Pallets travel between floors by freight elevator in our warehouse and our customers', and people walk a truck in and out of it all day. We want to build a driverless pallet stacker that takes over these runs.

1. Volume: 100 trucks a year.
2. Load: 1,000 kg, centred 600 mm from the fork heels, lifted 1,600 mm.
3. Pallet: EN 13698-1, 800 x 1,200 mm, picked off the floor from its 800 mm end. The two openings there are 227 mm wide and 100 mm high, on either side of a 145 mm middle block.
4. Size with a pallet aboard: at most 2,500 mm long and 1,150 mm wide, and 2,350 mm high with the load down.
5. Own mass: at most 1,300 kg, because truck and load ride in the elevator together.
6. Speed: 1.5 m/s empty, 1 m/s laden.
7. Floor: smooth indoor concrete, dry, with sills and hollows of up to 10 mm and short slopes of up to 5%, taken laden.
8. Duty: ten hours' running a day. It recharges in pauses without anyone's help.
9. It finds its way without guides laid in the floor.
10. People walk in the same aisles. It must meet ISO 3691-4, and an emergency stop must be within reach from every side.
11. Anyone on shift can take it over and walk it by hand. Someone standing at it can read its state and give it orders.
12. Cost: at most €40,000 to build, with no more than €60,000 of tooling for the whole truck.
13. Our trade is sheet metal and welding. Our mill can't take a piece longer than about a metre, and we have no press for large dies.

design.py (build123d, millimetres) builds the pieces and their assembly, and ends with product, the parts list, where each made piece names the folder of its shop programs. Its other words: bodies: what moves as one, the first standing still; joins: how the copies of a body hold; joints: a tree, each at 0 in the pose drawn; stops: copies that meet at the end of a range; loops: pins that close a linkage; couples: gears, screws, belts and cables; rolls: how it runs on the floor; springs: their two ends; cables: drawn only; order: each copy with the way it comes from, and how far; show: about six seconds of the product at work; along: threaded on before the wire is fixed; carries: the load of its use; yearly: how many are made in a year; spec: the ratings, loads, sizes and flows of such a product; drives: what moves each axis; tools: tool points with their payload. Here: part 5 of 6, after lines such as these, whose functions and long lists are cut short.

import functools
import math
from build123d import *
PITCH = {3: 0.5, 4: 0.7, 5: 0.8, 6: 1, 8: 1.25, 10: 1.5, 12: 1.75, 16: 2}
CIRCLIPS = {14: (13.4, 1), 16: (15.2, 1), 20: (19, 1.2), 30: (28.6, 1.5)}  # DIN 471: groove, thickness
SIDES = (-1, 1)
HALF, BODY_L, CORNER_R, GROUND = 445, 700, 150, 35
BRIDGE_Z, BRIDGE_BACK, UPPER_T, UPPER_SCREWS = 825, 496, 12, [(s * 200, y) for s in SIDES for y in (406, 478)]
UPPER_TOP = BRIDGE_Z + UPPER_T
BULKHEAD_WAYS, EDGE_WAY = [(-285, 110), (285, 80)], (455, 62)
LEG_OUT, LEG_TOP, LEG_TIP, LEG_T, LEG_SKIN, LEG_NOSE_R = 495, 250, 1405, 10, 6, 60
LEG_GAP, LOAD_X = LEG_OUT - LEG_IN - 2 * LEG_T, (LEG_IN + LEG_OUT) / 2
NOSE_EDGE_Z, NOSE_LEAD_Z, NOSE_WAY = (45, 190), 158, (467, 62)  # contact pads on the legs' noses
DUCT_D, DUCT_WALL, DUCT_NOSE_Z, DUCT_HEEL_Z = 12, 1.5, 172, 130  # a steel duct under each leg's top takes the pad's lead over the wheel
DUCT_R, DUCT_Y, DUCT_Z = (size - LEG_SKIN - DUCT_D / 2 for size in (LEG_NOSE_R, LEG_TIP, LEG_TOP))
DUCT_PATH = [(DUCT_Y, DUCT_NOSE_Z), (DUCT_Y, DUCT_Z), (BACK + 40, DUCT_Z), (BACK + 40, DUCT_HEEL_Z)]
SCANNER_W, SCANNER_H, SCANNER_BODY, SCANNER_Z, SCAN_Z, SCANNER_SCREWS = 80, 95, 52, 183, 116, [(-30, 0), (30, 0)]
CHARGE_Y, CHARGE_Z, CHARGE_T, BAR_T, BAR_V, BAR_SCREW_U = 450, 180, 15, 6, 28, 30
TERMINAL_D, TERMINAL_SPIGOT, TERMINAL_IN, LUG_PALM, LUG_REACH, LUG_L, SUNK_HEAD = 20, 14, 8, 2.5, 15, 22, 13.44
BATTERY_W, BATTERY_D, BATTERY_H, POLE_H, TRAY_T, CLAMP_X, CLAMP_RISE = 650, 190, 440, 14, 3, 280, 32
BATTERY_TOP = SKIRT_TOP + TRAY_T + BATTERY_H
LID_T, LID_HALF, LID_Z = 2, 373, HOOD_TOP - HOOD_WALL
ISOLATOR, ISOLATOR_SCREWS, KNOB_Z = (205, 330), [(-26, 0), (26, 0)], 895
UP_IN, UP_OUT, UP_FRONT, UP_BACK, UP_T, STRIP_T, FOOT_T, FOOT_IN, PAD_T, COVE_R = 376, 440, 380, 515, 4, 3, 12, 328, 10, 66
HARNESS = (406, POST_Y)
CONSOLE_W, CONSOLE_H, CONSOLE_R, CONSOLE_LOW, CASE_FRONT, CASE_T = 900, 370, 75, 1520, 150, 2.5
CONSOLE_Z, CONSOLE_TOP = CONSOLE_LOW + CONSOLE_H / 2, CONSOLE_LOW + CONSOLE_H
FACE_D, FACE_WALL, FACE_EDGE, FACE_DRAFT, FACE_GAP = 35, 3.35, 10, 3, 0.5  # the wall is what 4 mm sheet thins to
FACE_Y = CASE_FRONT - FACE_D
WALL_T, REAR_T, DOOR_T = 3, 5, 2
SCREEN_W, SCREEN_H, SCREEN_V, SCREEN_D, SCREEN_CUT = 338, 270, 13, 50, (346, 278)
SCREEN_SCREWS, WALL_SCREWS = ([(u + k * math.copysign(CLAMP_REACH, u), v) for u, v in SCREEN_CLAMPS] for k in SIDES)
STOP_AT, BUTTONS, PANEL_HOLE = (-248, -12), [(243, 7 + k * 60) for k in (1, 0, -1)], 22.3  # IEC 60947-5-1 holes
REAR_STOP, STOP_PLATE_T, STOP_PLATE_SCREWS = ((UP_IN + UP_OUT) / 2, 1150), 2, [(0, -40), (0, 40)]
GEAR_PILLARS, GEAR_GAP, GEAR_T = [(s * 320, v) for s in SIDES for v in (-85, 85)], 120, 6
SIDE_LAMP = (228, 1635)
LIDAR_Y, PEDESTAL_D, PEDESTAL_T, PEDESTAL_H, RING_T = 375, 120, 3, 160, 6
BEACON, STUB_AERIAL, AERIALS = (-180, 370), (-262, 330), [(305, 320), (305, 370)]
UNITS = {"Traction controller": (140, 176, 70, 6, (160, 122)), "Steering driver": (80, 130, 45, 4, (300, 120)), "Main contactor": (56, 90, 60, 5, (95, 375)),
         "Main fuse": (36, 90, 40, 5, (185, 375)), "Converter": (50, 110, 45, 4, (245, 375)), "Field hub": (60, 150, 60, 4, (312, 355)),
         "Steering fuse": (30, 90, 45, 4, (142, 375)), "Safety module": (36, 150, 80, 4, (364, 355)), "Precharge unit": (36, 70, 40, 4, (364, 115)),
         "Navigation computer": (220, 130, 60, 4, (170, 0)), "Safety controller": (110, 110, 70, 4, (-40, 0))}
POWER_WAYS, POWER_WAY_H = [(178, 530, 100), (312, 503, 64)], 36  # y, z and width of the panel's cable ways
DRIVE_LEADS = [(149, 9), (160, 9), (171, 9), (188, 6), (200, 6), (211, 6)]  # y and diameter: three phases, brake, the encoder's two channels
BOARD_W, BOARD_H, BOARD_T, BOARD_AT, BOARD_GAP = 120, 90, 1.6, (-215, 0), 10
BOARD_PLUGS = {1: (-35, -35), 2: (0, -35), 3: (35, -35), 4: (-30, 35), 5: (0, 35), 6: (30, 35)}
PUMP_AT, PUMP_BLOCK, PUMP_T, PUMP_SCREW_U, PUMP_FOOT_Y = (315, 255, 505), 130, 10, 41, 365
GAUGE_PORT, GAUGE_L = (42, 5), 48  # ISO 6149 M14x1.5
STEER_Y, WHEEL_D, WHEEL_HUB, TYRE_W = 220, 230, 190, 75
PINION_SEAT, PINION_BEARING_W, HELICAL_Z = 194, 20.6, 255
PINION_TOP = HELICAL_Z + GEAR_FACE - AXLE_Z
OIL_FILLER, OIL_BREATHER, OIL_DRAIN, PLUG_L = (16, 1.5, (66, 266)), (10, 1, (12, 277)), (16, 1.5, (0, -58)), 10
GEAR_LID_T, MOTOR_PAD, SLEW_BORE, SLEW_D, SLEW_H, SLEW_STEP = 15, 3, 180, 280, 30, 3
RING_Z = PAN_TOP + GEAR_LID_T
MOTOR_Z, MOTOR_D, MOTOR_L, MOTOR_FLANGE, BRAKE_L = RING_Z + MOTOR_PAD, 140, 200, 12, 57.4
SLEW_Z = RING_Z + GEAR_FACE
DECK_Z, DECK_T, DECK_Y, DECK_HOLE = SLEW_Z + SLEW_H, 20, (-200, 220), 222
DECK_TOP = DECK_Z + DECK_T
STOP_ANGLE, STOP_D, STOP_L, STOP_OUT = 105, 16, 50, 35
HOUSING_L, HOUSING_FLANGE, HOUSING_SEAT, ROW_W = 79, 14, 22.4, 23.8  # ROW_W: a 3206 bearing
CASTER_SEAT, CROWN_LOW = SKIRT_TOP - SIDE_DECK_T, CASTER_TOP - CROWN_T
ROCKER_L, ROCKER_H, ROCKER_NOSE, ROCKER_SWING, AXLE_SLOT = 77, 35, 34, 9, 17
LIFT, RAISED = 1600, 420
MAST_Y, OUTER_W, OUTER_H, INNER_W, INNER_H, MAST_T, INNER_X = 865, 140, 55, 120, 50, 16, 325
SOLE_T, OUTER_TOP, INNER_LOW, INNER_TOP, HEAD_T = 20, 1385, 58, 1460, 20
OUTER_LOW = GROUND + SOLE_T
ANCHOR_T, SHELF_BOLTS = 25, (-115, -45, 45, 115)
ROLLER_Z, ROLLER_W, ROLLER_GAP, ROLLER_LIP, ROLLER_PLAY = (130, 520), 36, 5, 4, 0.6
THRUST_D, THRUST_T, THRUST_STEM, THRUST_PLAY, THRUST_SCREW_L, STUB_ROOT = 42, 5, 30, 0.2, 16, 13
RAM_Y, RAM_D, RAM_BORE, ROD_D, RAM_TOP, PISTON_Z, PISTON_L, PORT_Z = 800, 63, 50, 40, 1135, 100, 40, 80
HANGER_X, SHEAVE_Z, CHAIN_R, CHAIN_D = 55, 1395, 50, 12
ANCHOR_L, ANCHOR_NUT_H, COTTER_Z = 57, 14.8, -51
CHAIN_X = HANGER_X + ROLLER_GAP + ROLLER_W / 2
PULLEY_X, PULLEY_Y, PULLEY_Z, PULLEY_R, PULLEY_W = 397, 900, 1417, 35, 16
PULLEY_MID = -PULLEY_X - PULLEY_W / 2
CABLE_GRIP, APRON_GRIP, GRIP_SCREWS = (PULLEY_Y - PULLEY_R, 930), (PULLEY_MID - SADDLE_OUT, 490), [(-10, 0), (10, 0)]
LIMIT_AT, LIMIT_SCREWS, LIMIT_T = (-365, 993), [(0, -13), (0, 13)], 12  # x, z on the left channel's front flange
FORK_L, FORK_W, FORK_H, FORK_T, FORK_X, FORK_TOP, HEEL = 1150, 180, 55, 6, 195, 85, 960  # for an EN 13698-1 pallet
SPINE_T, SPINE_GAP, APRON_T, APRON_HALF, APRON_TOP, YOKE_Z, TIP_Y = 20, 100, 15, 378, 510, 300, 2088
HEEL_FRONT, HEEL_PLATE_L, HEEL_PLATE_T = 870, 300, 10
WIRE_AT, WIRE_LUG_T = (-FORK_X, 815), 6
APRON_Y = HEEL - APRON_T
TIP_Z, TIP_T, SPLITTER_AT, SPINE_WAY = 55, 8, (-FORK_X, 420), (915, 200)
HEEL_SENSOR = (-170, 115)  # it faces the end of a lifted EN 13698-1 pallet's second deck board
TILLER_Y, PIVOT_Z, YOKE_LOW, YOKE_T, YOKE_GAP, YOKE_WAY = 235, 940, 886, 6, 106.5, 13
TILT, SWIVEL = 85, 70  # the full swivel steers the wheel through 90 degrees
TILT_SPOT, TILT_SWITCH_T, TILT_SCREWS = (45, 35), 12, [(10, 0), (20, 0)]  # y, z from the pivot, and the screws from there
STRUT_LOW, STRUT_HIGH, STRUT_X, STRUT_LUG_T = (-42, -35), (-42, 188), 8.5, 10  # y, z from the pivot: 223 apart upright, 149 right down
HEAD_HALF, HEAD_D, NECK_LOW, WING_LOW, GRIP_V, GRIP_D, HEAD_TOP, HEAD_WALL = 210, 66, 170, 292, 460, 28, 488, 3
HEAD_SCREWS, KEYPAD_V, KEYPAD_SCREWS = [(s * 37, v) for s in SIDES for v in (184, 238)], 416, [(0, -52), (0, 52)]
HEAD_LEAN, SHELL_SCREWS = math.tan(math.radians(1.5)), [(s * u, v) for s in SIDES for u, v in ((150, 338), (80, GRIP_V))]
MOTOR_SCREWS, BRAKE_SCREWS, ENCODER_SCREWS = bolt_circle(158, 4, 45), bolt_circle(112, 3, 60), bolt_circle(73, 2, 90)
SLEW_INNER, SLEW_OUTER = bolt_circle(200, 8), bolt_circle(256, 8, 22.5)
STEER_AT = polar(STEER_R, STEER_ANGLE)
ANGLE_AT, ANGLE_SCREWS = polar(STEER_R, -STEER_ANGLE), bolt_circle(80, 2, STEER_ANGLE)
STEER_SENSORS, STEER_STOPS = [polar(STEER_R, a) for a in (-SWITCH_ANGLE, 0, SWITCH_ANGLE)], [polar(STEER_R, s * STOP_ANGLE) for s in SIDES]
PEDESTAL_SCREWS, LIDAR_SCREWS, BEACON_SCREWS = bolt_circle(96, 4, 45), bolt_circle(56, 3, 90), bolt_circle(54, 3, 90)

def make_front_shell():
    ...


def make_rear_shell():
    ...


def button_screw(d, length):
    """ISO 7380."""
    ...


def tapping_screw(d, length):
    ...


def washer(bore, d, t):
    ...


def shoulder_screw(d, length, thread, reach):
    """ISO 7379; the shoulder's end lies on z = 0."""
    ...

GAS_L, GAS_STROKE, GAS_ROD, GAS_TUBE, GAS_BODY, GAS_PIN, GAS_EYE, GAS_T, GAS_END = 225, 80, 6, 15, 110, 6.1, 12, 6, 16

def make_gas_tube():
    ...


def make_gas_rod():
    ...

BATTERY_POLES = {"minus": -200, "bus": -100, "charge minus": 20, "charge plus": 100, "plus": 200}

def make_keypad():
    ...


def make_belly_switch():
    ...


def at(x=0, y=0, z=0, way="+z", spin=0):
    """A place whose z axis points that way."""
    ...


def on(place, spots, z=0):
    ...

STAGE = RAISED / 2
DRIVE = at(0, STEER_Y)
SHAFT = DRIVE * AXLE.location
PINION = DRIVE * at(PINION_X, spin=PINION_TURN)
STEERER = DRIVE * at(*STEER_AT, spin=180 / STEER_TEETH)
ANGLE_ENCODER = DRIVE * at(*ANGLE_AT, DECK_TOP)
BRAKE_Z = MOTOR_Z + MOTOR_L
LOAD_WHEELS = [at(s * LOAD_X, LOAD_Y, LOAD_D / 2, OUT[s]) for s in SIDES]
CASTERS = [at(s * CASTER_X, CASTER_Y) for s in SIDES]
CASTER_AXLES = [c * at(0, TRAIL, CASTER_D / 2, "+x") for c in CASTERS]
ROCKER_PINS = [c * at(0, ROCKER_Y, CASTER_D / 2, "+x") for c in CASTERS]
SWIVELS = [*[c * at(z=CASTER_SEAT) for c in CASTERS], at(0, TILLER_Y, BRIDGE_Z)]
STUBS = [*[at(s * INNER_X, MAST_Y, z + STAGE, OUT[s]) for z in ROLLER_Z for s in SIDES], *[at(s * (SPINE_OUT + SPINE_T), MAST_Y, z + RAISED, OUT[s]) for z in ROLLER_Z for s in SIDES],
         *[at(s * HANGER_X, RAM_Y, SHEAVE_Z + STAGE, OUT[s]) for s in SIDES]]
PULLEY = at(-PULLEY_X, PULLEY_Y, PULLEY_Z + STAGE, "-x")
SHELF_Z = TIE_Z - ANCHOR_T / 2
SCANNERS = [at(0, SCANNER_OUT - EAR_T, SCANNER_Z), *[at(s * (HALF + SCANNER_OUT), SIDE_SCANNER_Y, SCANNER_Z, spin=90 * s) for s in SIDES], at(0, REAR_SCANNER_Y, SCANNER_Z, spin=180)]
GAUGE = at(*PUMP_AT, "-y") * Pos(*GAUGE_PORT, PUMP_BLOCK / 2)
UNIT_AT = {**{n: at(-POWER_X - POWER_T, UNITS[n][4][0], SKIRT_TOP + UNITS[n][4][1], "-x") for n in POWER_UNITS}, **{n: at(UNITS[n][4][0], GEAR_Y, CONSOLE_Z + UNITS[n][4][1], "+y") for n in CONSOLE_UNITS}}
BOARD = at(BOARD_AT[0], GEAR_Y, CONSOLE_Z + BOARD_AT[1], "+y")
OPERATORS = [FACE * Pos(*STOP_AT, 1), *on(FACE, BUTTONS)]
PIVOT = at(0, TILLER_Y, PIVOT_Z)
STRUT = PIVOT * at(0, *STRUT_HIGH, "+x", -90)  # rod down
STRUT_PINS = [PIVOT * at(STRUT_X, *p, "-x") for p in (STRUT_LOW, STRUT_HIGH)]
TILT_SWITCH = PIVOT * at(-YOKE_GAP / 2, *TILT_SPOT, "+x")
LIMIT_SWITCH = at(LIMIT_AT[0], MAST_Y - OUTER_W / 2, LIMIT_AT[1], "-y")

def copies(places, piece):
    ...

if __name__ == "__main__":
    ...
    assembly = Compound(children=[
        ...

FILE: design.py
        STRUT * make_gas_tube(),  # Gas spring body-1
        STRUT * Pos(STRUT_HIGH[1] - STRUT_LOW[1] - GAS_L, 0) * make_gas_rod(),  # Gas spring rod-1
        *copies(STRUT_PINS, washer(6.2, 10, 5)),  # Strut spacer
        *copies(STRUT_PINS, shoulder_screw(6, 12, 5, 9.5)),  # Strut screw
        PIVOT * make_front_shell(),  # Front shell-1
        PIVOT * make_rear_shell(),  # Rear shell-1
        *copies([p for way in ("-y", "+y") for p in on(PIVOT * at(way=way), HEAD_SCREWS, HEAD_D / 2)], button_screw(5, 16)),  # Head screw
        *copies(on(PIVOT * at(way="+y"), SHELL_SCREWS, HEAD_WALL), tapping_screw(4.2, 13)),  # Shell screw
        PIVOT * at(0, -HEAD_D / 2, KEYPAD_V, "-y") * make_keypad(),  # Keypad-1
        *copies(on(PIVOT * at(0, -HEAD_D / 2, KEYPAD_V, "-y"), KEYPAD_SCREWS, 3), tapping_screw(2.9, 13)),  # Keypad screw
        PIVOT * at(z=HEAD_TOP) * make_belly_switch(),  # Reversing switch-1
    ])


# ---------------------------------------------------------------- chains, hose and cables

def cable(d, finish, *way, r=None):
    """A run through corners (x, y, z), which it rounds at four diameters, or (x, y, z, radius); a body's name in the way holds for the corners after it."""
    body, corners, r = "frame", [], r or 4 * d
    for item in way:
        if isinstance(item, str):
            body = item
        else:
            x, y, z, *bend = item
            corners.append((body, Vector(x, y, z), *(bend or [r])))
    legs = [(b[1] - a[1]).normalized() for a, b in zip(corners, corners[1:])]
    points = [(*corners[0][:2], legs[0])]
    for (body, p, bend), a, b in zip(corners[1:], legs, [*legs[1:], legs[-1]]):
        half = math.radians(a.get_angle(b)) / 2
        cut = bend * math.tan(half)
        for q, heading in ((p - a * cut, a), (p + (b - a) * (cut / 2 / (1 + math.cos(half))), (a + b).normalized()), (p + b * cut, b)):
            if (q - points[-1][1]).length > 0.5:
                points.append((body, q, heading))
    return {"d": d, "finish": finish, "through": [[body, [round(c, 2) for c in p], [round(c, 4) for c in heading]] for body, p, heading in points]}


def socket(name, end, along, out, z):
    """A plug in the top (1) or bottom (-1) of an electric unit, and the corner at height z that its lead runs straight to."""
    x, y, face = (UNIT_AT[name] * Pos(-along, end * (UNITS[name][1] / 2 + 4), out)).position
    return [(x, y, face), (x, y, z)]


def plug(*where):
    """A socket at the far end of a run."""
    return socket(*where)[::-1]


def pole(name, z, aside=0):
    x, y = BATTERY_POLES[name] + aside, BODY_L - BATTERY_D / 2
    return [(x, y, BATTERY_TOP + POLE_H), (x, y, z)]


def board_plug(k, y):
    u, v = BOARD_PLUGS[k]
    x, face, z = (BOARD * Pos(u, v, BOARD_GAP + BOARD_T)).position
    return [(x, face, z), (x, y, z)]


def riser(x, y, low, high, along, out, name="Field hub"):
    """Up through a way in the left side deck, into the bottom of a unit."""
    return [(x, y, low), (x, y, high), *plug(name, -1, along, out, high)]


def nose_lead(s, *way):
    """From a nose edge through the leg's duct, under the bumper's shelf, in through the skirt, and on that way."""
    x, z = NOSE_WAY
    leg = [(LEG_TIP, NOSE_LEAD_Z), (DUCT_Y, NOSE_LEAD_Z, LEG_TIP - DUCT_Y), *[(*p, DUCT_R) for p in DUCT_PATH[1:3]], (DUCT_PATH[3][0], DUCT_HEEL_Z - 8)]
    return cable(4, SAFETY, *[(s * LOAD_X, *p) for p in leg], (s * x, DUCT_PATH[3][0], z), (s * x, EDGE_WAY[0] + 2.5, z), *way)


def scanner_lead(k, side, reach):
    """Out of a scanner's rear corner, and that far sideways."""
    return [(SCANNERS[k] * Pos(side * (SCANNER_W / 2 + u), SCANNER_W / 2 - 8, LEAD_Z - SCANNER_Z)).position for u in (0, reach)]


def tip_lead(s, aside=0):
    """From a fork's tip sensor along between the spines, and up round the heel."""
    return [*[(s * FORK_X, *p) for p in ((TIP_Y - 62, TIP_Z), (HEEL_FRONT - 18, TIP_Z), (HEEL_FRONT - 18, 120))], (s * FORK_X + aside, SPINE_WAY[0], 165)]


def upright(y, top):
    """Into the left post, up the upright, and behind its cove into the console."""
    x = -HARNESS[0]
    return [(x, y, 765), (x, y, 1450), (-350, y, 1512), (-350, y, top)]


def stop_lead(s, y, top):
    """From a rear stop button's contacts past the harness, and beside it into the console."""
    (x, z), back = REAR_STOP, UP_BACK - 35
    way = [(x, back, z + 19), (x, back, z + 50), (x + 14, back, z + 80), (x + 14, y, z + 180), (HARNESS[0], y, z + 240), *upright(y, top)[1:]]
    return [(s * abs(p[0]), *p[1:]) for p in way]


def steering_loop(start, high, x, lead, out):
    """From the drive unit over the steering axis, where the lead only twists, and through the power panel to the traction controller."""
    y, end = start[-1][1], plug(TRACTION, 1, DRIVE_LEADS[lead][0] - UNIT_AT[TRACTION].position.Y, out, POWER_WAYS[0][1])
    return ["drive unit", *start, (start[-1][0], y, high), (0, y, high), "frame", (x, y, high), (x, *end[0][1:]), *end]


def fork_lead(port, *way):
    """From a sensor on the carriage to a port of the splitter."""
    end = [(SPLITTER_AT[0] + port, APRON_Y - 9, SPLITTER_AT[1] - drop) for drop in (70, 35)]
    return cable(4, SIGNAL, "carriage", *[(x, y, z + RAISED) for x, y, z in (*way, *end)])


PLUS, MINUS, PHASE, SIGNAL, SAFETY = "red rubber", "black rubber", "orange rubber", "dark grey rubber", "yellow rubber"
TRACTION, HUB, SAFE_INPUTS, GUARD, COMPUTER = "Traction controller", "Field hub", "Safety module", "Safety controller", "Navigation computer"
SHEAVE_TOP, PULLEY_TOP = SHEAVE_Z + STAGE + CHAIN_R, PULLEY_Z + STAGE + PULLEY_R
SPLITTER_Z, SENSOR_END, WAY_Z, LEAD_Z = SPLITTER_AT[1] + RAISED, RING_Z + STOP_OUT + 70, POWER_WAYS[1][1], SCANNER_Z - 37
PUMP_RELAY, PUMP_PORT = Vector(PUMP_AT) + (-95, 0, 150), Vector(PUMP_AT) + (-83, 30, 0)
LIFTING = [
    *[cable(CHAIN_D, "blackened steel", (x, RAM_Y - CHAIN_R, SHELF_Z + ANCHOR_T + 60), "inner mast", (x, RAM_Y - CHAIN_R, SHEAVE_TOP), (x, RAM_Y + CHAIN_R, SHEAVE_TOP),
            "carriage", (x, RAM_Y + CHAIN_R, YOKE_Z + SPINE_T + RAISED + 60), r=CHAIN_R) for x in (-CHAIN_X, CHAIN_X)],  # leaf chains BL446
    cable(14, "black rubber", PUMP_PORT, PUMP_PORT - (62, 0, 0), (170, 446, PUMP_PORT.Z), (285, 455, 440), (285, 455, PORT_Z), (285, RAM_Y, PORT_Z), (52, RAM_Y, PORT_Z)),  # hydraulic hose
    cable(1, "steel", (*WIRE_AT, OUTER_LOW + 80), "carriage", (*WIRE_AT, YOKE_Z + RAISED)),  # the height encoder's wire
]
POWER = [
    cable(12, PLUS, *pole("plus", 790), (200, 450, 790), (200, 450, 690), (226, ISOLATOR[1], 690), (226, ISOLATOR[1], BRIDGE_Z - 75)),
    cable(12, PLUS, (184, ISOLATOR[1], BRIDGE_Z - 75), (184, ISOLATOR[1], 680), (70, 445, 680), (-335, 445, 545), (-335, 235, 545), *plug("Main fuse", -1, 0, 24, 545)),
    cable(12, PLUS, *socket("Main fuse", 1, 0, 28, 745), *plug("Main contactor", 1, -5, 47, 745)),
    cable(12, PLUS, *socket("Main contactor", -1, 2, 20, 570), *plug(TRACTION, 1, -44, 20, 510)),
    cable(12, PLUS, *socket("Main contactor", -1, 2, 47, 545), (-365, 130, 545), (-365, 380, 525), (-325, 478, 525), (140, 478, 560), (140, 270, PUMP_RELAY.Z), PUMP_RELAY + (0, 15, 0)),
    cable(12, MINUS, *pole("minus", 795, -7), (-315, 400, 795), (-320, 170, 795), (-320, 130, 590), *plug(TRACTION, 1, -28, 58, 515)),
    cable(12, MINUS, *pole("minus", 780, 7), (110, 400, 780), (110, 240, 780), (110, 240, PUMP_RELAY.Z), PUMP_RELAY - (0, 15, 0)),
    *[cable(10, colour, *pole(name, z), (352, y, z), (352, y, 480), (345, way, 380), (345, way, 256), (345, bar, CHARGE_Z + s * BAR_V), (HALF - TERMINAL_IN - LUG_L, bar, CHARGE_Z + s * BAR_V))
      for colour, name, z, y, way, bar, s in ((PLUS, "charge plus", 830, 585, 468, CHARGE_Y + LUG_REACH, 1), (MINUS, "charge minus", 850, 555, 446, CHARGE_Y - LUG_REACH, -1))],
    *[cable(9, PHASE, *steering_loop([(76, STEER_Y + 11 * k, BRAKE_Z - 28)], 645, -190, k + 1, 45)) for k in (-1, 0, 1)],
    cable(6, PLUS, *socket("Main fuse", 1, 0, 15, 735), *plug("Converter", 1, -3, 15, 735)),
    cable(4, PLUS, *socket("Main fuse", 1, 0, 20, 772), (-350, 185, 772), (-350, 185, 458), (-350, 364, 458), *plug("Precharge unit", 1, 0, 17, 458)),
    cable(4, PLUS, *socket("Precharge unit", 1, 0, 29, 445), (-340, 364, 445), (-340, 87, 445), (-340, 87, 574), *plug("Main contactor", -1, -6, 33, 574)),
    cable(6, MINUS, *socket(TRACTION, 1, 48, 30, 505), *plug("Converter", -1, 0, 25, 565)),
    cable(12, PLUS, *socket(TRACTION, 1, -25, 18, 545), *plug("Steering fuse", -1, 0, 18, 580)),
    cable(6, MINUS, *socket(TRACTION, 1, -28, 34, 545), *plug("Steering fuse", -1, 0, 34, 575)),
    cable(8, MINUS, *socket("Steering fuse", 1, 0, 16, 727), (-385, 138, 727), (-385, 230, 495), *plug("Steering driver", 1, -16, 33, 495)),
]
SIGNALS = [
    cable(6, SIGNAL, *steering_loop([(x, STEER_Y - 4, BRAKE_Z + BRAKE_L + 14) for x in (36, 61)], 625, -165, 4, 30)),  # traction encoder
    cable(6, SAFETY, *steering_loop([(x, STEER_Y + 4, BRAKE_Z + BRAKE_L + 14) for x in (36, 61)], 625, -165, 5, 71)[:-1], *plug(SAFE_INPUTS, -1, 0, 71, 520)),
    cable(4, SAFETY, *[(ANGLE_AT[0], STEER_Y + ANGLE_AT[1], z) for z in (DECK_TOP + 48, 450)], (-168, 160, 450), (-168, 330, 450), (-168, 330, WAY_Z), (-259, 330, WAY_Z), *plug(SAFE_INPUTS, -1, 0, 22, WAY_Z)),  # angle encoder
    cable(6, SIGNAL, *steering_loop([(48, STEER_Y - 14, BRAKE_Z + BRAKE_L)], 625, -165, 3, 30)),  # brake
    cable(9, PHASE, (STEER_AT[0], STEER_Y + STEER_AT[1], DECK_TOP + 220), (STEER_AT[0], STEER_Y + STEER_AT[1], 635), (-195, 300, 635), (-195, 298, WAY_Z), *plug("Steering driver", 1, -2, 33, WAY_Z)),
    *[cable(4, SIGNAL, (x, STEER_Y + y, SENSOR_END), (x, STEER_Y + y, 425), *[(*p, 425) for p in lane], (*lane[-1], WAY_Z), *plug(HUB, -1, lane[-1][1] - 312, 15, WAY_Z))
      for (x, y), lane in zip(STEER_SENSORS, ([(-190, 75), (-215, 308)], [(150, 415), (-215, 415), (-205, 314)], [(-40, 408), (-180, 408), (-180, 320)]))],  # steering switches
    cable(5, SIGNAL, *socket(TRACTION, 1, 48, 45, 508), *plug(HUB, -1, -8, 45, 508)),
    cable(5, SIGNAL, *socket("Steering driver", 1, 18, 24, 490), *plug(HUB, -1, 6, 24, 515)),
    cable(4, SIGNAL, *socket("Precharge unit", -1, 0, 23, 318), (-322, 364, 318), (-322, 309, 360), (-322, 309, 505), *plug(HUB, -1, -3, 52, 505)),
    cable(6, SIGNAL, *socket("Converter", 1, 3, 15, 735), *plug(HUB, 1, -7, 15, 735)),
    cable(5, SIGNAL, *pole("bus", 755), (-150, 400, 755), *plug(HUB, 1, 7, 15, 755)),
    cable(6, SIGNAL, *socket(HUB, 1, -7, 24, 775), (-200, 120, 775), (-80, 90, 700), (280, 90, 600), (280, 90, PUMP_AT[2] + 5), Vector(PUMP_AT) + (-35, -120, 5)),  # lowering valve
    cable(6, SIGNAL, *socket(HUB, 1, -7, 33, 785), (-205, 135, 785), (-80, 105, 710), (160, 140, 678), (160, 232, 678), PUMP_RELAY + (0, -23, 23)),  # pump contactor
    cable(4, SIGNAL, *socket(HUB, 1, -10, 55, 810), (-200, 150, 810), (-80, 105, 730), (0, 75, 690), (GAUGE.position.X, 75, 590), (GAUGE.position.X, 75, GAUGE.position.Z), (GAUGE * Pos(0, 0, GAUGE_L)).position),  # pressure sensor
    cable(5, SAFETY, *scanner_lead(0, -1, 145), (-185, 462, LEAD_Z), *riser(-272, 462, LEAD_Z, 515, 0, 15, SAFE_INPUTS)),
    cable(5, SAFETY, *scanner_lead(1, -1, 115), *riser(-356, 455, LEAD_Z, 505, 0, 64, SAFE_INPUTS)),
    cable(5, SAFETY, *scanner_lead(2, 1, 22), (315, 362, LEAD_Z), (315, 625, LEAD_Z), (-345, 625, LEAD_Z), *riser(-345, 455, LEAD_Z, 498, 0, 57, SAFE_INPUTS)),
    cable(5, SAFETY, *scanner_lead(3, 1, 30), (-70, 775, LEAD_Z), (-235, 775, LEAD_Z), (-277, 775, 118), *riser(-277, 455, 118, 508, 0, 29, SAFE_INPUTS)),
    cable(4, SAFETY, (-LEG_OUT, EDGE_WAY[0] - 2.5, EDGE_WAY[1]), *riser(-333, EDGE_WAY[0] - 2.5, EDGE_WAY[1], 480, 0, 43, SAFE_INPUTS)),  # safety edge
    nose_lead(-1, *riser(-329, EDGE_WAY[0] + 2.5, EDGE_WAY[1], 472, 0, 36, SAFE_INPUTS)),
    nose_lead(1, (400, EDGE_WAY[0] + 2.5, EDGE_WAY[1]), (390, 590, 132), (-339, 590, 132), *riser(-339, 466, 132, 490, 0, 50, SAFE_INPUTS)),
    cable(5, SIGNAL, *[(WIRE_AT[0] - x, WIRE_AT[1] - 15, 100) for x in (30, 50)], (-278, 772, 100), *riser(-278, 445, 100, 465, 0, 38)),  # height encoder, in front of the inner mast's foot
    cable(4, SIGNAL, *[(LIMIT_SWITCH * Pos(15, v, LIMIT_T / 2)).position for v in (-24, -110)], (-294, 728, 870), (-294, 728, 118), *riser(-294, 458, 118, 465, 7, 53)),  # lift limit switch
    cable(6, SIGNAL, "carriage", (SPLITTER_AT[0] - 28, APRON_Y - 5, SPLITTER_Z), (APRON_GRIP[0], APRON_Y - 5, SPLITTER_Z), (APRON_GRIP[0], APRON_Y - 5, APRON_TOP + RAISED),
          (PULLEY_MID, PULLEY_Y + PULLEY_R, APRON_TOP + RAISED + 40),
          "inner mast", (PULLEY_MID, PULLEY_Y + PULLEY_R, PULLEY_TOP), (PULLEY_MID, PULLEY_Y - PULLEY_R, PULLEY_TOP),
          "frame", (PULLEY_MID, PULLEY_Y - PULLEY_R, 850), (PULLEY_MID, 737, 850), (-285, 737, 850), (-285, 737, 112), *riser(-285, 455, 112, 465, 7, 46), r=PULLEY_R),
    fork_lead(-14, *tip_lead(-1, -14)),
    fork_lead(0, *tip_lead(1), (FORK_X, *SPINE_WAY), (-FORK_X, *SPINE_WAY)),
    fork_lead(14, *[(HEEL_SENSOR[0], APRON_Y - y, HEEL_SENSOR[1] + z) for y, z in ((54, 0), (72, 0), (72, 35))]),
    cable(5, SIGNAL, "tiller", *[(x, TILLER_Y + y, PIVOT_Z + v) for x, y, v in ((0, -13, KEYPAD_V), (0, 10, KEYPAD_V), (0, 10, 250), (-28, 6, 205), (30, 6, 140), (2, 16, 90), (2, 16, 10))],
          "tiller yoke", (2, TILLER_Y + 16, PIVOT_Z - 9), (2, TILLER_Y, PIVOT_Z - 32), "frame", (2, TILLER_Y, 685), (2, 330, 685), (-190, 330, 765), *plug(HUB, 1, 0, 15, 765)),
    cable(3, SAFETY, "tiller yoke", *[(TILT_SWITCH * Pos(u, 0, TILT_SWITCH_T / 2)).position for u in (25, 37)], (-47, TILLER_Y + 82, YOKE_LOW + 14), *[(-2.6, TILLER_Y + y, YOKE_LOW + 14) for y in (82, 0)],
          "frame", (-2.6, TILLER_Y, 700), (-20, 364, 700), (-190, 364, 772), *plug(SAFE_INPUTS, 1, 0, 15, 772), r=9),
    cable(3, SIGNAL, "tiller", *[(0, TILLER_Y + y, PIVOT_Z + v) for y, v in ((0, HEAD_TOP - 20), (0, KEYPAD_V + 25), (-13, KEYPAD_V + 25))]),  # reversing switch
    cable(5, SIGNAL, *[(x, TILLER_Y, BRIDGE_Z - HOUSING_L - 14) for x in (-36, -100)], (-190, 300, 795), *plug(HUB, 1, 0, 24, 795)),  # tiller encoder
]
CONSOLE = [
    cable(12, SIGNAL, *socket(HUB, 1, -3, 47, 765), (-320, 422, 765), *upright(422, 1580), (-200, 422, 1580), *plug(GUARD, -1, -28, 56, 1580)),  # 24 V, Ethernet and CAN
    cable(8, SAFETY, *socket(SAFE_INPUTS, 1, 0, 25, 740), (-248, 462, 765), *upright(462, 1562), (-200, 462, 1562), *plug(GUARD, -1, -12, 56, 1562)),  # the safety module's own supply and bus
    cable(6, PLUS, *socket("Converter", 1, 0, 35, 765), (-298, 300, 790), (-298, 385, 790), (-298, 433, 765), *upright(433, 1600), (-180, 433, 1600), *board_plug(1, 433)[::-1]),
    cable(6, SAFETY, *socket("Main contactor", 1, 6, 15, 765), (-310, 220, 750), (-310, 330, 750), (-286, 440, 765), *upright(440, 1660), (-185, 440, 1660), *board_plug(4, 440)[::-1]),
    cable(6, SAFETY, *socket(TRACTION, 1, 24, 60, 510), (-325, 190, 580), (-325, 300, 720), (-274, 380, 735), (-274, 447, 765), *upright(447, 1675), (-215, 447, 1675), *board_plug(5, 447)[::-1]),
    cable(6, SAFETY, *socket(HUB, 1, 7, 24, 765), (-261, 454, 765), *upright(454, 1690), (-245, 454, 1690), *board_plug(6, 454)[::-1]),
    *[cable(6, SAFETY, *board_plug(k, y), (board_plug(k, y)[0][0], y, z), *plug(GUARD, -1, along, 40, z)) for k, y, z, along in ((2, 330, 1612, -30), (3, 330, 1598, -20))],
    cable(8, SIGNAL, *socket(GUARD, 1, 28, 30, 1815), *plug(COMPUTER, 1, -80, 30, 1815)),
    *[cable(5, SAFETY, (u, back, CONSOLE_Z + v), (u, y, CONSOLE_Z + v), (u, y, z), *plug(GUARD, -1, along, 20, z))
      for (u, v), back, y, z, along in zip((STOP_AT, *BUTTONS), (p.position.Y + 47 for p in OPERATORS), (200, 220, 205, 190), (1580, 1590, 1580, 1570), (-5, 30, 20, 10))],
    *[cable(5, SAFETY, *stop_lead(s, 411, 1553), *plug(GUARD, -1, 12 + 8 * s, 56, 1553)) for s in SIDES],
    cable(8, SIGNAL, (0, FACE_Y + SCREEN_D, CONSOLE_Z), (0, 235, CONSOLE_Z), (0, 235, 1830), *plug(COMPUTER, 1, -60, 20, 1830)),
    *[cable(4, SIGNAL, (s * (CONSOLE_W / 2 - 16), *SIDE_LAMP), (s * 390, *SIDE_LAMP), (s * 390, SIDE_LAMP[0], 1545), *plug(COMPUTER, -1, s * 60, 30, 1545)) for s in SIDES],
    cable(5, SIGNAL, (*BEACON, CONSOLE_TOP), (*BEACON, 1815), *plug(GUARD, 1, -20, 45, 1815)),
    cable(7, SIGNAL, (0, LIDAR_Y, CONSOLE_TOP + PEDESTAL_H - 12), (0, LIDAR_Y, 1830), *plug(COMPUTER, 1, -40, 45, 1830)),
    *[cable(4, MINUS, (*spot, CONSOLE_TOP - 12), (*spot, 1850), *plug(COMPUTER, 1, along, out, 1850)) for spot, along, out in zip((STUB_AERIAL, *AERIALS), (0, 70, 60), (35, 25, 45))],
]
# ---------------------------------------------------------------- product

def some(name, last, first=1):
    return [f"{name}-{k}" for k in range(first, last + 1)]


def nth(k, *names):
    return [f"{name}-{k}" for name in names]


def two(k, *names):
    """The k-th pair of copies of each piece."""
    return [c for name in names for c in some(name, 2 * k, 2 * k - 1)]


def made(material, finish, *names):
    return {n: {"folder": n.lower().replace(" ", "_"), "material": material, "finish": finish} for n in names}


def bought(what, finish=None, grams=None, material=None, threads=()):
    return {k: v for k, v in {"bought": what, "finish": finish, "grams": grams, "material": material, "threads": list(threads)}.items() if v}


def female(d, z0, z1, spots=((0, 0),), pitch=None):
    return [{"male": False, "d": d, "pitch": pitch or PITCH[d], "from": [u, v, z0], "to": [u, v, z1]} for u, v in spots]


def male(d, z0, z1, pitch=None):
    return [{**female(d, z0, z1, pitch=pitch)[0], "male": True}]

def unit(what, finish, material=None, **parts):
    """The parts of one bought unit: name = grams, or (grams, threads)."""
    return {n.replace("_", " "): bought(what, finish, p[0] if isinstance(p, tuple) else p, material, p[1] if isinstance(p, tuple) else ()) for n, p in parts.items()}


def standoff(d, length, stud):
    return bought(f"male-female hexagon standoff M{d} x {length} + {stud}, steel", "zinc steel", None, "steel", [*male(d, -stud, 0), *female(d, length, length - 2.4 * d)])


S235, S355, DC01, FREE = "mild steel S235", "structural steel S355", "steel DC01", "free-cutting steel 11SMnPb30"
BLACK, RED, GREY, RING_STEEL = "#1b1d1f paint", "#e8170f paint", "#484d50 paint", "bearing steel 100Cr6"
# Screws in tapped steel and iron are set with medium thread locker; the gear case holds 1.2 l of oil, and its lid and motor lie on liquid sealant: none of these is listed
SCREWS = {"ISO4762 M3x6": ["Board screw"], "ISO4762 M3x8": ["Encoder screw"], "ISO4762 M4x10": ["Unit screw M4", "Screen screw", "Beacon screw"], "ISO4762 M4x12": ["Tilt switch screw"], "ISO4762 M4x25": ["Splitter screw"],
          "ISO4762 M5x10": ["Unit screw M5"], "ISO4762 M5x12": ["Height encoder screw"], "ISO4762 M5x16": ["Lidar screw"], "ISO4762 M5x20": ["Isolator screw", "Saddle screw"], "ISO4762 M5x40": ["Cable clamp screw"],
          "ISO4762 M6x10": ["Unit screw M6", "Pedestal screw"], "ISO4762 M6x12": ["Rib screw"], "ISO4762 M6x16": ["Yoke screw", "Plate screw"],
          "ISO4762 M6x20": ["Gear cover screw", "Steering screw", "Rear tab screw", "Motor screw"], "ISO4762 M6x70": ["Brake screw"], "ISO4762 M8x12": ["Console screw"],
          "ISO4762 M8x16": ["Clamp screw", "Stay screw"], "ISO4762 M8x20": ["Case screw", "Bracket screw", "Lug screw"], "ISO4762 M8x25": ["Housing screw", "Hoop screw"],
          "ISO4762 M8x40": ["Outer ring screw"], "ISO4762 M8x60": ["Inner ring screw"], "ISO4762 M10x25": ["Pump screw", "Foot screw", "Upper deck screw"], "ISO4762 M10x35": ["Wheel bolt"],
          "ISO4762 M10x40": ["Deck screw"], "ISO4762 M10x30": ["Shelf bolt"], "ISO4762 M12x35": ["Mast bolt"], "ISO7089 M12": ["Mast washer"], "ISO4762 M12x40": ["Rod screw"],
          "ISO7380 M5x8": ["Door screw"], "ISO7380 M4x8": ["Stop plate screw"], "ISO7380 M5x12": ["Retainer screw", "Scanner screw", "Ear screw"], "ISO7380 M5x16": ["Head screw"], "ISO7380 M5x20": ["Limit switch screw"], "ISO7380 M6x10": ["Panel screw"],
          "ISO7380 M6x16": ["Guard screw"], "ISO7380 M6x25": ["Block screw"], "ISO7040 M6": ["Bar nut", "Pillar nut"], "ISO4032 M16": ["Anchor nut"], "ISO4035 M16": ["Anchor lock nut"],
          "TAPPING 4.2x16": ["Face screw"], "TAPPING 4.2x13": ["Shell screw"], "TAPPING 2.9x13": ["Keypad screw"], "ISO2338 6x24": ["Case dowel"], f"ISO2338 {STOP_D}x80": ["Stop finger"], f"ISO2338 {STOP_D}x{STOP_L}": ["Stop pin"]}
SHAFT_CLIPS = {"Motor": 14, "Caster": 16, "Rocker": 16, "Pivot": 16, "Steering": 20, "Load axle": 20, "Swivel": 30, "Roller": 30}
PIECES = {
    **made(S235, BLACK, "Bulkhead", "Skirt", "Web", "Side deck", "Post", "Upper deck", "Battery tray", "Leg top", "Leg sole", "Lead duct", "Scanner bracket", "Bumper lug", "Bumper band", "Bumper shelf", "Battery clamp",
           "Visor end", "Pump bracket", "Bridge", "Panel stay", "Upright foot", "Outer cheek", "Inner cheek", "Left flare", "Right flare", "Upright back", "Cove", "Upright pad", "Drive deck",
           "Caster crown", "Caster cheek", "Caster rocker", "Spring seat", "Backrest hoop", "Tip plate", "Wire lug", "Scanner perch", "Tilt stop", "Tilt cam", "Yoke lug", "Arm lug", "Pivot boss", "Console frame"),
    **made(S355, BLACK, "Mast cheek", "Leg packer", "Leg wall", "Leg cheek", "Mast sole", "Sole rib", "Sole gusset", "Mast lug", "Outer channel", "Mast tie", "Anchor shelf", "Ram hoop", "Inner channel", "Inner tie", "Mast head", "Sheave hanger",
           "Pulley hanger", "Apron", "Backrest bar", "Outer spine", "Inner spine", "Chain yoke", "Fork", "Heel plate", "Nose top", "Nose rim", "Roller stub", "Kingpin", "Tiller yoke", "Tiller arm"),
    **made(S235, RED, "Cover rib", "Front tab", "Rear tab"), **made(DC01, RED, "Left cover", "Right cover", "Cover shoulder", "Front panel"),
    **made(DC01, GREY, "Battery lid", "Tiller plate"), **made(S235, GREY, "Pedestal foot", "Pedestal tube", "Pedestal cap"),
    **made(DC01, BLACK, "Visor", "Console case", "Console wall", "Console door"), **made(DC01, "zinc steel", "Screen clamp", "Mast shim"),
    **made(S355, "zinc steel", "Bearing retainer"), **made("spring steel", "blackened steel", "Caster spring"),
    **made("ABS", "#484d50 plastic", "Hood"), **made("ABS", "#ea2433 plastic", "Console face"), **made("ABS", "black plastic", "Face boss"),
    **made("PET", "clear", "Mast guard"), **made(DC01, "#ffc21a paint", "Stop plate"), **made("PC-ABS", "black plastic", "Front shell", "Rear shell"), **made("acetal (POM)", "black plastic", "Charge block", "Cable pulley"),
    **made("copper", "copper", "Charge bar", "Charge post"), **made("aluminium 5052-H32", "aluminium", "Power panel", "Gear plate"), **made("FR4", "green", "Relay board"),
    **made("ductile iron", GREY, "Gear case"), **made("steel C45", "blackened steel", "Gear lid", "Gear cover", "Drive hub", "Load hub", "Swivel housing", "Load axle", "Pivot pin", "Tiller spindle"),
    **made(FREE, "blackened steel", "Wheel spacer", "Pinion spacer", "Hub spacer", "Axle washer"), **made("phosphor bronze", "bronze", "Thrust pad"),
    **made("alloy steel 42CrMo4", "steel", "Wheel shaft", "Ring gear", "Steering pinion", "Motor pinion", "Helical wheel", "Mast roller", "Carriage roller", "Chain sheave"),
    **{n: bought(size) for size, names in SCREWS.items() for n in names},
    "Cable lug": bought("angled copper cable lug 25 mm2, M8, tinned", "nickel", None, "copper"), "Lug washer": bought("conical washer DIN 6796 8, pressed flat", "zinc steel", None, "steel"),
    "Bar screw": bought("ISO10642 M6x35", "brass", None, "brass"), "Visor screw": bought("ISO7380 M6x60", "blackened steel"),
    "Bumper screw": bought("ISO7380 M8x16", "blackened steel"), "Hood screw": bought("ISO7380 M6x12", "blackened steel"), "Wide washer": bought("large washer ISO 7093 M6", "blackened steel", None, "steel"),
    "Roof grommet": bought("rubber grommet for a 26 mm hole in 2.5 mm sheet", "black rubber", 2, "rubber EPDM"), "Cable bush": bought("push-in cable bush for a 13 mm hole", "black rubber", 1, "rubber EPDM"),
    "Cable clamp": bought("two-shell cable clamp for 6 mm, DIN 3015", "black plastic", 25, "PP"), "Cable saddle": bought("saddle clamp for a 6 mm cable", "black plastic", 12, "PP"),
    "Duct bush": bought("push-in cable bush for a 9 mm hole", "black rubber", 1, "rubber EPDM"), "Deck grommet": bought("rubber grommet for a 46 mm hole in 12 mm plate", "black rubber", 9, "rubber EPDM"),
    "Lead grommet": bought("split rubber grommet 100 x 36 that grips six leads", "black rubber", 40, "rubber EPDM"), "Panel grommet": bought("rubber grommet 64 x 36, open", "black rubber", 6, "rubber EPDM"),
    **{f"{n} circlip": {**bought(f"shaft circlip DIN 471 {d} x {CIRCLIPS[d][1]}", "blackened steel", None, "spring steel"), "flexible": True} for n, d in SHAFT_CLIPS.items()},
    **{f"{n} bore circlip": {**bought("bore circlip DIN 472 62 x 2", "blackened steel", None, "spring steel"), "flexible": True} for n in ("Swivel", "Roller")},
    **{f"{n} key": bought(f"parallel key DIN 6885 A {size}", "steel", None, "steel C45") for n, size in (("Wheel", "10 x 8 x 40"), ("Pinion", "6 x 6 x 20"), ("Brake", "6 x 6 x 20"), ("Motor", "5 x 5 x 16"), ("Steering", "6 x 6 x 14"))},
    # The shims are picked to set the bevel gears' backlash and the taper bearings' preload.
    "Cup shim": bought("shim ring 56 x 72 x 0.5, steel, DIN 988", "steel", None, "steel"), "Pinion shim": bought("shim ring 25 x 35 x 0.5, steel, DIN 988", "steel", None, "steel"),
    "Wheel shaft nut": bought("slotted lock nut KM6 M30x1.5, self-locking", "steel", 45, "steel", female(30, 0, 7, pitch=1.5)),
    "Pinion nut": bought("slotted lock nut KM4 M20x1, self-locking", "steel", 20, "steel", female(20, 0, 6, pitch=1)),
    **{n: bought("lock nut M12x1", "nickel", 4, "brass", female(12, 0, 4, pitch=1)) for n in ("Sensor nut", "Antenna nut")},
    "Ring nut": bought("fixing nut M22x1.5", "grey plastic", 4, "PA6", female(22, 0, 6, pitch=1.5)),
    "Hood pillar": standoff(6, LID_Z - UPPER_TOP, 10), "Gear pillar": standoff(6, GEAR_GAP, 10), "Board pillar": standoff(3, BOARD_GAP, 6),
    **unit("sealed ball bearing 6305-2RS C3, 25 x 62 x 17", "steel", RING_STEEL, Hub_bearing_inner=110, Hub_bearing_outer=120),
    **unit("double-row angular contact ball bearing 3206-2RS, 30 x 62 x 23.8", "steel", RING_STEEL, Swivel_bearing_inner=140, Swivel_bearing_outer=150, Roller_bearing_inner=140, Roller_bearing_outer=150),
    **unit("double-row angular contact ball bearing 3205, 25 x 52 x 20.6", "steel", RING_STEEL, Pinion_bearing_inner=85, Pinion_bearing_outer=95),
    **unit("taper roller bearing 30207, 35 x 72 x 18.25", "steel", RING_STEEL, Taper_bearing_cup=106, Taper_bearing_cone=214),
    **unit("sealed four-point slewing bearing 180 x 280 x 33", "steel", RING_STEEL, Slewing_inner_ring=3400, Slewing_outer_ring=(4600, female(8, SLEW_H + SLEW_STEP, SLEW_STEP, SLEW_OUTER))),
    **unit("lapped bevel gear set for a gearbox, module 2.5, 11 and 55 teeth, case-hardened", "steel", "steel", Bevel_pinion=(420, male(20, PINION_TOP, PINION_TOP + 8, 1)), Bevel_wheel=1850),
    "Shaft seal": bought("radial shaft seal DIN 3760 A 45 x 62 x 8", "black rubber", 22, "rubber NBR"), "Cover O-ring": bought("ORING 141x3", None, None, "rubber NBR"),
    "Thrust screw": bought(f"self-locking set screw ISO 4026 M12x{THRUST_SCREW_L} with polyamide patch, DIN 267-28", "blackened steel", None, "steel", male(12, 0, -THRUST_SCREW_L)),
    "Oil plug": bought("taper plug DIN 906 M16x1.5", "zinc steel", None, "steel", male(OIL_FILLER[0], 0, -PLUG_L, OIL_FILLER[1])),
    "Breather": bought("gearbox breather M10x1 with baffle", "brass", None, "brass", male(OIL_BREATHER[0], 0, -8, OIL_BREATHER[1])),
    "Drive tyre": bought("press-on tyre 230 x 75, bore 190, polyurethane on a steel band", "#33302c plastic", 2400, "polyurethane"),
    "Load tyre": bought("press-on tyre 200 x 50, bore 160, polyurethane on a steel band, 1,000 kg", "#33302c plastic", 1350, "polyurethane"),
    "Caster wheel": bought("wheel 115 x 55, polyurethane on iron, needle bore 16, 400 kg", "#33302c plastic", 1500, "cast iron"),
    "Pivot bush": bought("flanged plain bush 16 x 18 x 12, flange 24, plastic", "grey plastic", 1, "acetal (POM)"),
    "Pulley screw": bought("shoulder screw 10 x 16, M8, ISO 7379, 12.9", "blackened steel", None, "steel", male(8, 0, -13)), "Cover stud": bought("shoulder screw 8 x 5, M6", "zinc steel", None, "steel", male(6, 0, -9)),
    "Strut screw": bought("shoulder screw 6 x 12, M5, ISO 7379, 12.9", "blackened steel", None, "steel", male(5, 0, -9.5)), "Strut spacer": bought("spacer washer 6.2 x 10 x 5, nylon", "black plastic", None, "PA6"),
    **{n: bought("gas spring with eyes 6/15, stroke 80, length 225, 250 N", *words) for n, words in (("Gas spring body", ("black paint", 53, S235)), ("Gas spring rod", ("chrome", 27, "steel C35")))},
    **unit("AC traction motor 24 V 1.5 kW, 5.9 N m at 2440 rpm, 3100 rpm at most, with shaft seal", "aluminium",
           Traction_stator=(13000, female(6, MOTOR_L, MOTOR_L - 16, BRAKE_SCREWS)), Traction_rotor=700),
    **unit("spring-applied brake 16 N m, 24 V 30 W, bore 20, 128 x 57.4, flange", "blackened steel", Brake_body=(3600, female(3, BRAKE_L, BRAKE_L - 9, ENCODER_SCREWS)), Brake_disc=300),
    **unit("hollow-shaft safety encoder 58 mm, bore 15 with safety-rated clamp ring, two channels, 24 V 1 W", "aluminium", Encoder_body=150, Encoder_hub=30),
    **unit("steering servo motor 24 V 165 W with encoder and planetary gearbox 50:1, 60 rpm, 22 N m", "black paint", Steering_motor=4200, Steering_shaft=160),
    **unit("two-channel safety encoder for slewing rings, with its measuring pinion, module 2, 24 teeth, 24 V 1 W", "aluminium", Angle_encoder=380, Angle_pinion=70),
    **unit("single-acting hydraulic cylinder 50/40 x 800, G3/8 port with burst valve, 180 bar", BLACK, "steel", Lift_cylinder=11000),
    "Piston rod": bought("single-acting hydraulic cylinder 50/40 x 800, G3/8 port with burst valve, 180 bar", "chrome", 13500, "steel", female(12, INNER_TOP, INNER_TOP - 26)),
    "Pump unit": bought("hydraulic power unit 24 V 3 kW, 3.4 ml gear pump, contactor, check and lowering valves, pressure-compensated 7 l/min lowering regulator, relief valve set to 160 bar, 4 l tank", "grey paint", 22000, None,
                        [{"male": False, "d": d, "pitch": 1.5, "from": [u, side * PUMP_BLOCK / 2, v], "to": [u, side * (PUMP_BLOCK / 2 - depth), v]}
                         for d, (u, v), side, depth in (*[(10, (s * PUMP_SCREW_U, 0), 1, 18) for s in SIDES], (14, GAUGE_PORT, -1, 14))]),
    "Pressure sensor": bought("pressure transmitter 0 to 250 bar, M14x1.5, 24 V", "nickel", 60, None, male(14, 0, -11, 1.5)),
    "Chain anchor": bought("cross-drilled anchor bolt M16 for leaf chain BL446", "zinc steel", 220, "steel", male(16, -ANCHOR_L, 28)),
    "Split pin": bought("opened split pin ISO1234 4 x 25, in 16 mm pin, zinc-plated steel", "zinc steel", 3, "mild steel"),
    "Height encoder": bought("draw-wire encoder 2 m, CANopen, 24 V 1 W", "aluminium", 450),
    "Battery": bought("LiFePO4 traction battery 24 V 210 Ah in a steel case, with fuse, BMS protection, thermistors and switched charge port", "dark grey paint", 90000),
    "Traction controller": bought("AC traction controller 24 V 250 A, CANopen", "aluminium", 2300), "Steering driver": bought("servo driver 24 V 30 A, CANopen, fused", "black plastic", 500),
    "Main contactor": bought("DC contactor 250 A with mirror contact, coil 24 V 12 W", "black plastic", 600), "Main fuse": bought("fuse holder with 250 A and 20 A fuses", "black plastic", 200),
    "Steering fuse": bought("fuse holder with 30 A fuse and minus stud", "black plastic", 110), "Precharge unit": bought("precharge relay with 10 ohm pulse resistor, coil 24 V 1 W", "aluminium", 140),
    "Safety module": bought("safe input module of the safety controller, for scanners, edges, switches and encoders, 24 V 4 W", "yellow plastic", 350),
    "Converter": bought("isolated DC-DC converter 24 V to 24 V, 250 W", "aluminium", 400), "Field hub": bought("CANopen input and output module with Ethernet switch, 24 V 5 W", "grey plastic", 450),
    "Navigation computer": bought("fanless navigation computer with Wi-Fi and radio, 24 V 35 W", "aluminium", 2000), "Safety controller": bought("two-channel safety controller 24 V 5 W", "yellow plastic", 450),
    "Sensor splitter": bought("M12 sensor splitter box, 4 ports", "black plastic", 90),
    "Isolator": bought("emergency battery disconnect switch 250 A", "black plastic", 550, None, [*female(5, 0, -12, ISOLATOR_SCREWS), *male(8, KNOB_Z - BRIDGE_Z, KNOB_Z - BRIDGE_Z + 14)]),
    "Isolator knob": bought("mushroom knob 62 mm, M8", "#e8172f plastic", 45, "PA6", female(8, 0, 16)),
    "Scanner": bought("safety laser scanner, type 3, PL d, 270 degrees, 80 x 80 x 95, Ethernet, 24 V 6 W", "black plastic", 500, None, female(5, 0, -9, SCANNER_SCREWS)),
    "Navigation lidar": bought("360 degree navigation lidar, Ethernet, 24 V 10 W", "#1f7fb5 paint", 1100, None, female(5, 0, 12, LIDAR_SCREWS)),
    "Safety edge": bought("self-adhesive safety edge 25 x 50 with two contact strips, made to length", "#333435 rubber", 2850, "rubber EPDM"),
    "Nose edge": bought("self-adhesive safety edge 25 x 80 with two contact strips, made to length", "#333435 rubber", 190, "rubber EPDM"),
    "Inductive switch": bought("inductive proximity sensor M12x1, 8 mm range, 24 V", "nickel", 30, None, male(12, 0, 60, 1)), "Photo sensor": bought("diffuse photoelectric sensor M12x1, 24 V", "nickel", 30, None, male(12, 0, 60, 1)),
    "Limit switch": bought("flat inductive proximity sensor, 8 mm range, 24 V", "black plastic", 60), "Tilt switch": bought("flat inductive safety sensor, two channels, 4 mm range, 24 V", "black plastic", 20),
    "Screen case": bought("17 inch open-frame touch screen, 368 x 306, 24 V 20 W", "dark grey paint", 3600, None, female(4, -FACE_D - WALL_T, 10 - FACE_D - WALL_T, SCREEN_SCREWS)),
    "Screen glass": bought("17 inch open-frame touch screen, 368 x 306, 24 V 20 W", "white plastic", 400),
    "Stop disc": bought("yellow legend disc 90 mm for a 22 mm button", "#ffc21a plastic", 7, "PC"),
    "Stop button": bought("emergency stop button 22 mm, 40 mm head, twist release", "red plastic", 28, "PA6", male(22, -14, 0, 1.5)),
    "Key switch": bought("key selector switch 22 mm, automatic or manual", "chrome", 50, None, male(22, -14, 0, 1.5)),
    "Start button": bought("lit push button 22 mm, green, 24 V", "#7fe6b0 plastic", 15, "PA6", male(22, -14, 0, 1.5)),
    "Reset button": bought("lit push button 22 mm, white, 24 V", "white plastic", 15, "PA6", male(22, -14, 0, 1.5)),
    "Contact block": bought("clip-on contact block, two contacts, for 22 mm operators", "grey plastic", 28, "PA6"),
    "Side lamp": bought("amber LED turn lamp 24 V 3 W, M22 stem", "#f5e9d0 plastic", 90, "PC", male(22, -16, 0, 1.5)),
    "Beacon base": bought("green LED beacon with sounder, 24 V 5 W", "light grey plastic", 350, None, female(4, 0, 12, BEACON_SCREWS)), "Beacon dome": bought("green LED beacon with sounder, 24 V 5 W", "#8dffa8 plastic", 90),
    "Radio antenna": bought("radio antenna, M12x1 base", "white plastic", 60, None, male(12, -12, 0, 1)), "Wi-Fi antenna": bought("Wi-Fi antenna, M12x1 base", "black plastic", 25, None, male(12, -12, 0, 1)),
    "Keypad": bought("tiller keypad with throttle rocker, lift, lower and horn keys and a two-channel input, CANopen Safety, 24 V", "light grey plastic", 140),
    "Reversing switch": bought("belly reversing switch, M22 stem, 24 V", "#e8274f plastic", 130, None, male(22, -20, 0, 1.5)),
}
PIECES |= {name: PIECES[same] for name, same in (("Caster axle", "Pivot pin"), ("Rocker pin", "Pivot pin"), ("Rocker boss", "Pivot boss"), ("Rocker bush", "Pivot bush"), ("Guard washer", "Wide washer"))}
SENSOR_THREADS = {"Drive deck": (DECK_T, STEER_SENSORS), "Apron": (APRON_T, [HEEL_SENSOR]), "Tip plate": (TIP_T, [(0, 0)])}
PIECES |= {name: {**PIECES[name], "threads": female(12, 0, t, spots, 1)} for name, (t, spots) in SENSOR_THREADS.items()}

HAND = {1: "left", 2: "right"}
ROLLERS = [*some("Mast roller", 4), *some("Carriage roller", 4), *some("Chain sheave", 2)]
BODIES = {
    "frame": [],
    "drive unit": [*nth(1, "Gear case", "Breather", "Shaft seal", "Gear cover", "Cover O-ring", "Bearing retainer", "Gear lid", "Traction stator", "Brake body", "Encoder body", "Ring gear", "Slewing inner ring", "Stop pin"),
                   *some("Taper bearing cup", 2), *some("Cup shim", 2), *some("Gear cover screw", 6), *some("Pinion bearing outer", 2), *some("Retainer screw", 4), *some("Case dowel", 2), *some("Case screw", 8),
                   *some("Oil plug", 2), *some("Motor screw", 4), *some("Brake screw", 3), *some("Encoder screw", 2), *some("Inner ring screw", 8)],
    "drive wheel": [*nth(1, "Wheel shaft", "Wheel key", "Bevel wheel", "Wheel spacer", "Wheel shaft nut", "Drive hub", "Drive tyre"), *some("Taper bearing cone", 2), *some("Wheel bolt", 5)],
    "pinion shaft": [*nth(1, "Bevel pinion", "Pinion shim", "Pinion spacer", "Pinion key", "Helical wheel", "Pinion nut"), *some("Pinion bearing inner", 2)],
    "traction rotor": nth(1, "Traction rotor", "Motor key", "Motor pinion", "Motor circlip", "Brake key", "Brake disc", "Encoder hub"),
    "steering pinion": nth(1, "Steering shaft", "Steering key", "Steering pinion", "Steering circlip"),
    "angle pinion": ["Angle pinion-1"],
    "inner mast": [*nth(1, "Piston rod", "Inner tie", "Mast head", "Rod screw", "Pulley hanger", "Pulley screw"), *some("Inner channel", 2), *some("Sheave hanger", 2), *some("Thrust pad", 4), *some("Thrust screw", 4),
                   *[c for k in (1, 2, 3, 4, 9, 10) for c in nth(k, "Roller stub", "Roller bearing inner", "Roller circlip")]],
    "carriage": [*nth(1, "Apron", "Chain yoke", "Backrest hoop", "Wire lug", "Sensor splitter", "Cable saddle"), *some("Thrust pad", 8, 5), *some("Thrust screw", 8, 5),
                 *two(1, "Outer spine", "Inner spine", "Fork", "Heel plate", "Nose top", "Nose rim", "Tip plate", "Splitter screw", "Saddle screw"),
                 *some("Backrest bar", 6), *some("Photo sensor", 3), *some("Sensor nut", 6, 4), *some("Chain anchor", 4, 3), *some("Anchor nut", 4, 3), *some("Anchor nut", 8, 7), *two(2, "Anchor lock nut", "Split pin"),
                 *[c for k in (5, 6, 7, 8) for c in nth(k, "Roller stub", "Roller bearing inner", "Roller circlip")]],
    **{f"roller {k}": [r, *nth(k, "Roller bearing outer", "Roller bore circlip")] for k, r in enumerate(ROLLERS, 1)},
    "cable pulley": ["Cable pulley-1"],
    **{f"{h} load wheel": [*nth(k, "Load hub", "Load tyre"), *some("Hub bearing outer", 2 * k, 2 * k - 1)] for k, h in HAND.items()},
    **{f"{h} caster": [*nth(k, "Caster crown", "Kingpin", "Rocker boss", "Swivel circlip"), *two(k, "Caster cheek", "Rocker bush", "Caster spring", "Swivel bearing inner"), *two(k + 2, "Spring seat")] for k, h in HAND.items()},
    **{f"{h} rocker": [*nth(k, "Caster rocker", "Rocker pin", "Caster axle"), *two(k, "Rocker circlip", "Caster circlip", "Spring seat")] for k, h in HAND.items()},
    **{f"{h} caster wheel": nth(k, "Caster wheel") for k, h in HAND.items()},
    "tiller yoke": [*nth(1, "Tiller spindle", "Stop finger", "Tiller yoke", "Cable bush", "Yoke lug", "Tilt switch", "Pivot pin", "Strut screw", "Strut spacer"), "Swivel circlip-3", "Encoder hub-2", *some("Swivel bearing inner", 6, 5),
                    *some("Yoke screw", 4), *two(1, "Pivot circlip", "Tilt stop", "Tilt switch screw")],
    "tiller": [*nth(1, "Tiller arm", "Arm lug", "Tilt cam", "Pivot boss", "Front shell", "Rear shell", "Keypad", "Reversing switch"), *nth(2, "Strut screw", "Strut spacer"), "Ring nut-7", *some("Pivot bush", 2),
               *some("Head screw", 8), *some("Shell screw", 4), *some("Keypad screw", 2)],
    "gas spring": ["Gas spring body-1"], "gas spring rod": ["Gas spring rod-1"],
}

X, Z = [1, 0, 0], [0, 0, 1]


def joint(name, parent, child, place, axis, kind="hinge", **more):
    return {"name": name, "type": kind, "on": parent, "moves": child, "at": list(place.position), "axis": axis, **more}


STROKE = [-STAGE, LIFT / 2 - STAGE]  # each stage; the forks rise by the sum of both, 85 to 1,685 above the floor
JOINTS = [
    joint("steering", "frame", "drive unit", DRIVE * at(z=SLEW_Z + SLEW_H / 2), Z, range=[-90, 90]),  # the limit switches trip at about 92 degrees, and the pins meet at 99.5
    joint("traction", "drive unit", "drive wheel", SHAFT, X),
    joint("pinion shaft", "drive unit", "pinion shaft", PINION * at(z=PINION_SEAT), Z),
    joint("traction rotor", "drive unit", "traction rotor", DRIVE * at(z=MOTOR_Z), Z),
    joint("steering pinion", "frame", "steering pinion", STEERER * at(z=DECK_Z), Z),
    joint("angle pinion", "frame", "angle pinion", ANGLE_ENCODER * at(z=-30), Z),
    joint("mast lift", "frame", "inner mast", at(0, MAST_Y, ROLLER_Z[1]), Z, "slide", range=STROKE),
    joint("fork lift", "inner mast", "carriage", at(0, MAST_Y, YOKE_Z + RAISED), Z, "slide", range=STROKE),
    *[joint(f"roller {k}", "carriage" if 5 <= k <= 8 else "inner mast", f"roller {k}", s * Pos(0, 0, ROLLER_GAP + ROLLER_W / 2), X) for k, s in enumerate(STUBS, 1)],
    joint("cable pulley", "inner mast", "cable pulley", PULLEY, X),
    *[joint(f"{h} load wheel", "frame", f"{h} load wheel", LOAD_WHEELS[k - 1], X) for k, h in HAND.items()],
    *[joint(f"{h} caster", "frame", f"{h} caster", CASTERS[k - 1] * at(z=CASTER_SEAT - HOUSING_SEAT - ROW_W), Z) for k, h in HAND.items()],
    *[joint(f"{h} rocker", f"{h} caster", f"{h} rocker", ROCKER_PINS[k - 1], X, range=[-ROCKER_SWING, ROCKER_SWING]) for k, h in HAND.items()],
    *[joint(f"{h} caster wheel", f"{h} rocker", f"{h} caster wheel", CASTER_AXLES[k - 1], X) for k, h in HAND.items()],
    # The tiller steers by wire, through its encoder, and the gas spring stands it up when let go. At any tilt and swivel its grips stay 40 from the uprights (ISO 13854: 25).
    joint("tiller swivel", "frame", "tiller yoke", SWIVELS[2] * at(z=-HOUSING_SEAT - ROW_W), Z, range=[-SWIVEL, SWIVEL], holds_by="hand"),
    joint("tiller tilt", "tiller yoke", "tiller", PIVOT, X, range=[0, TILT], holds_by="hand"),
    joint("gas spring", "tiller", "gas spring", STRUT, X),
    joint("gas spring rod", "gas spring", "gas spring rod", STRUT, [0, 0, -1], "slide", range=[-78, 2]),
]


def joined(how, first, *others):
    return [[first, other, how] for other in others]
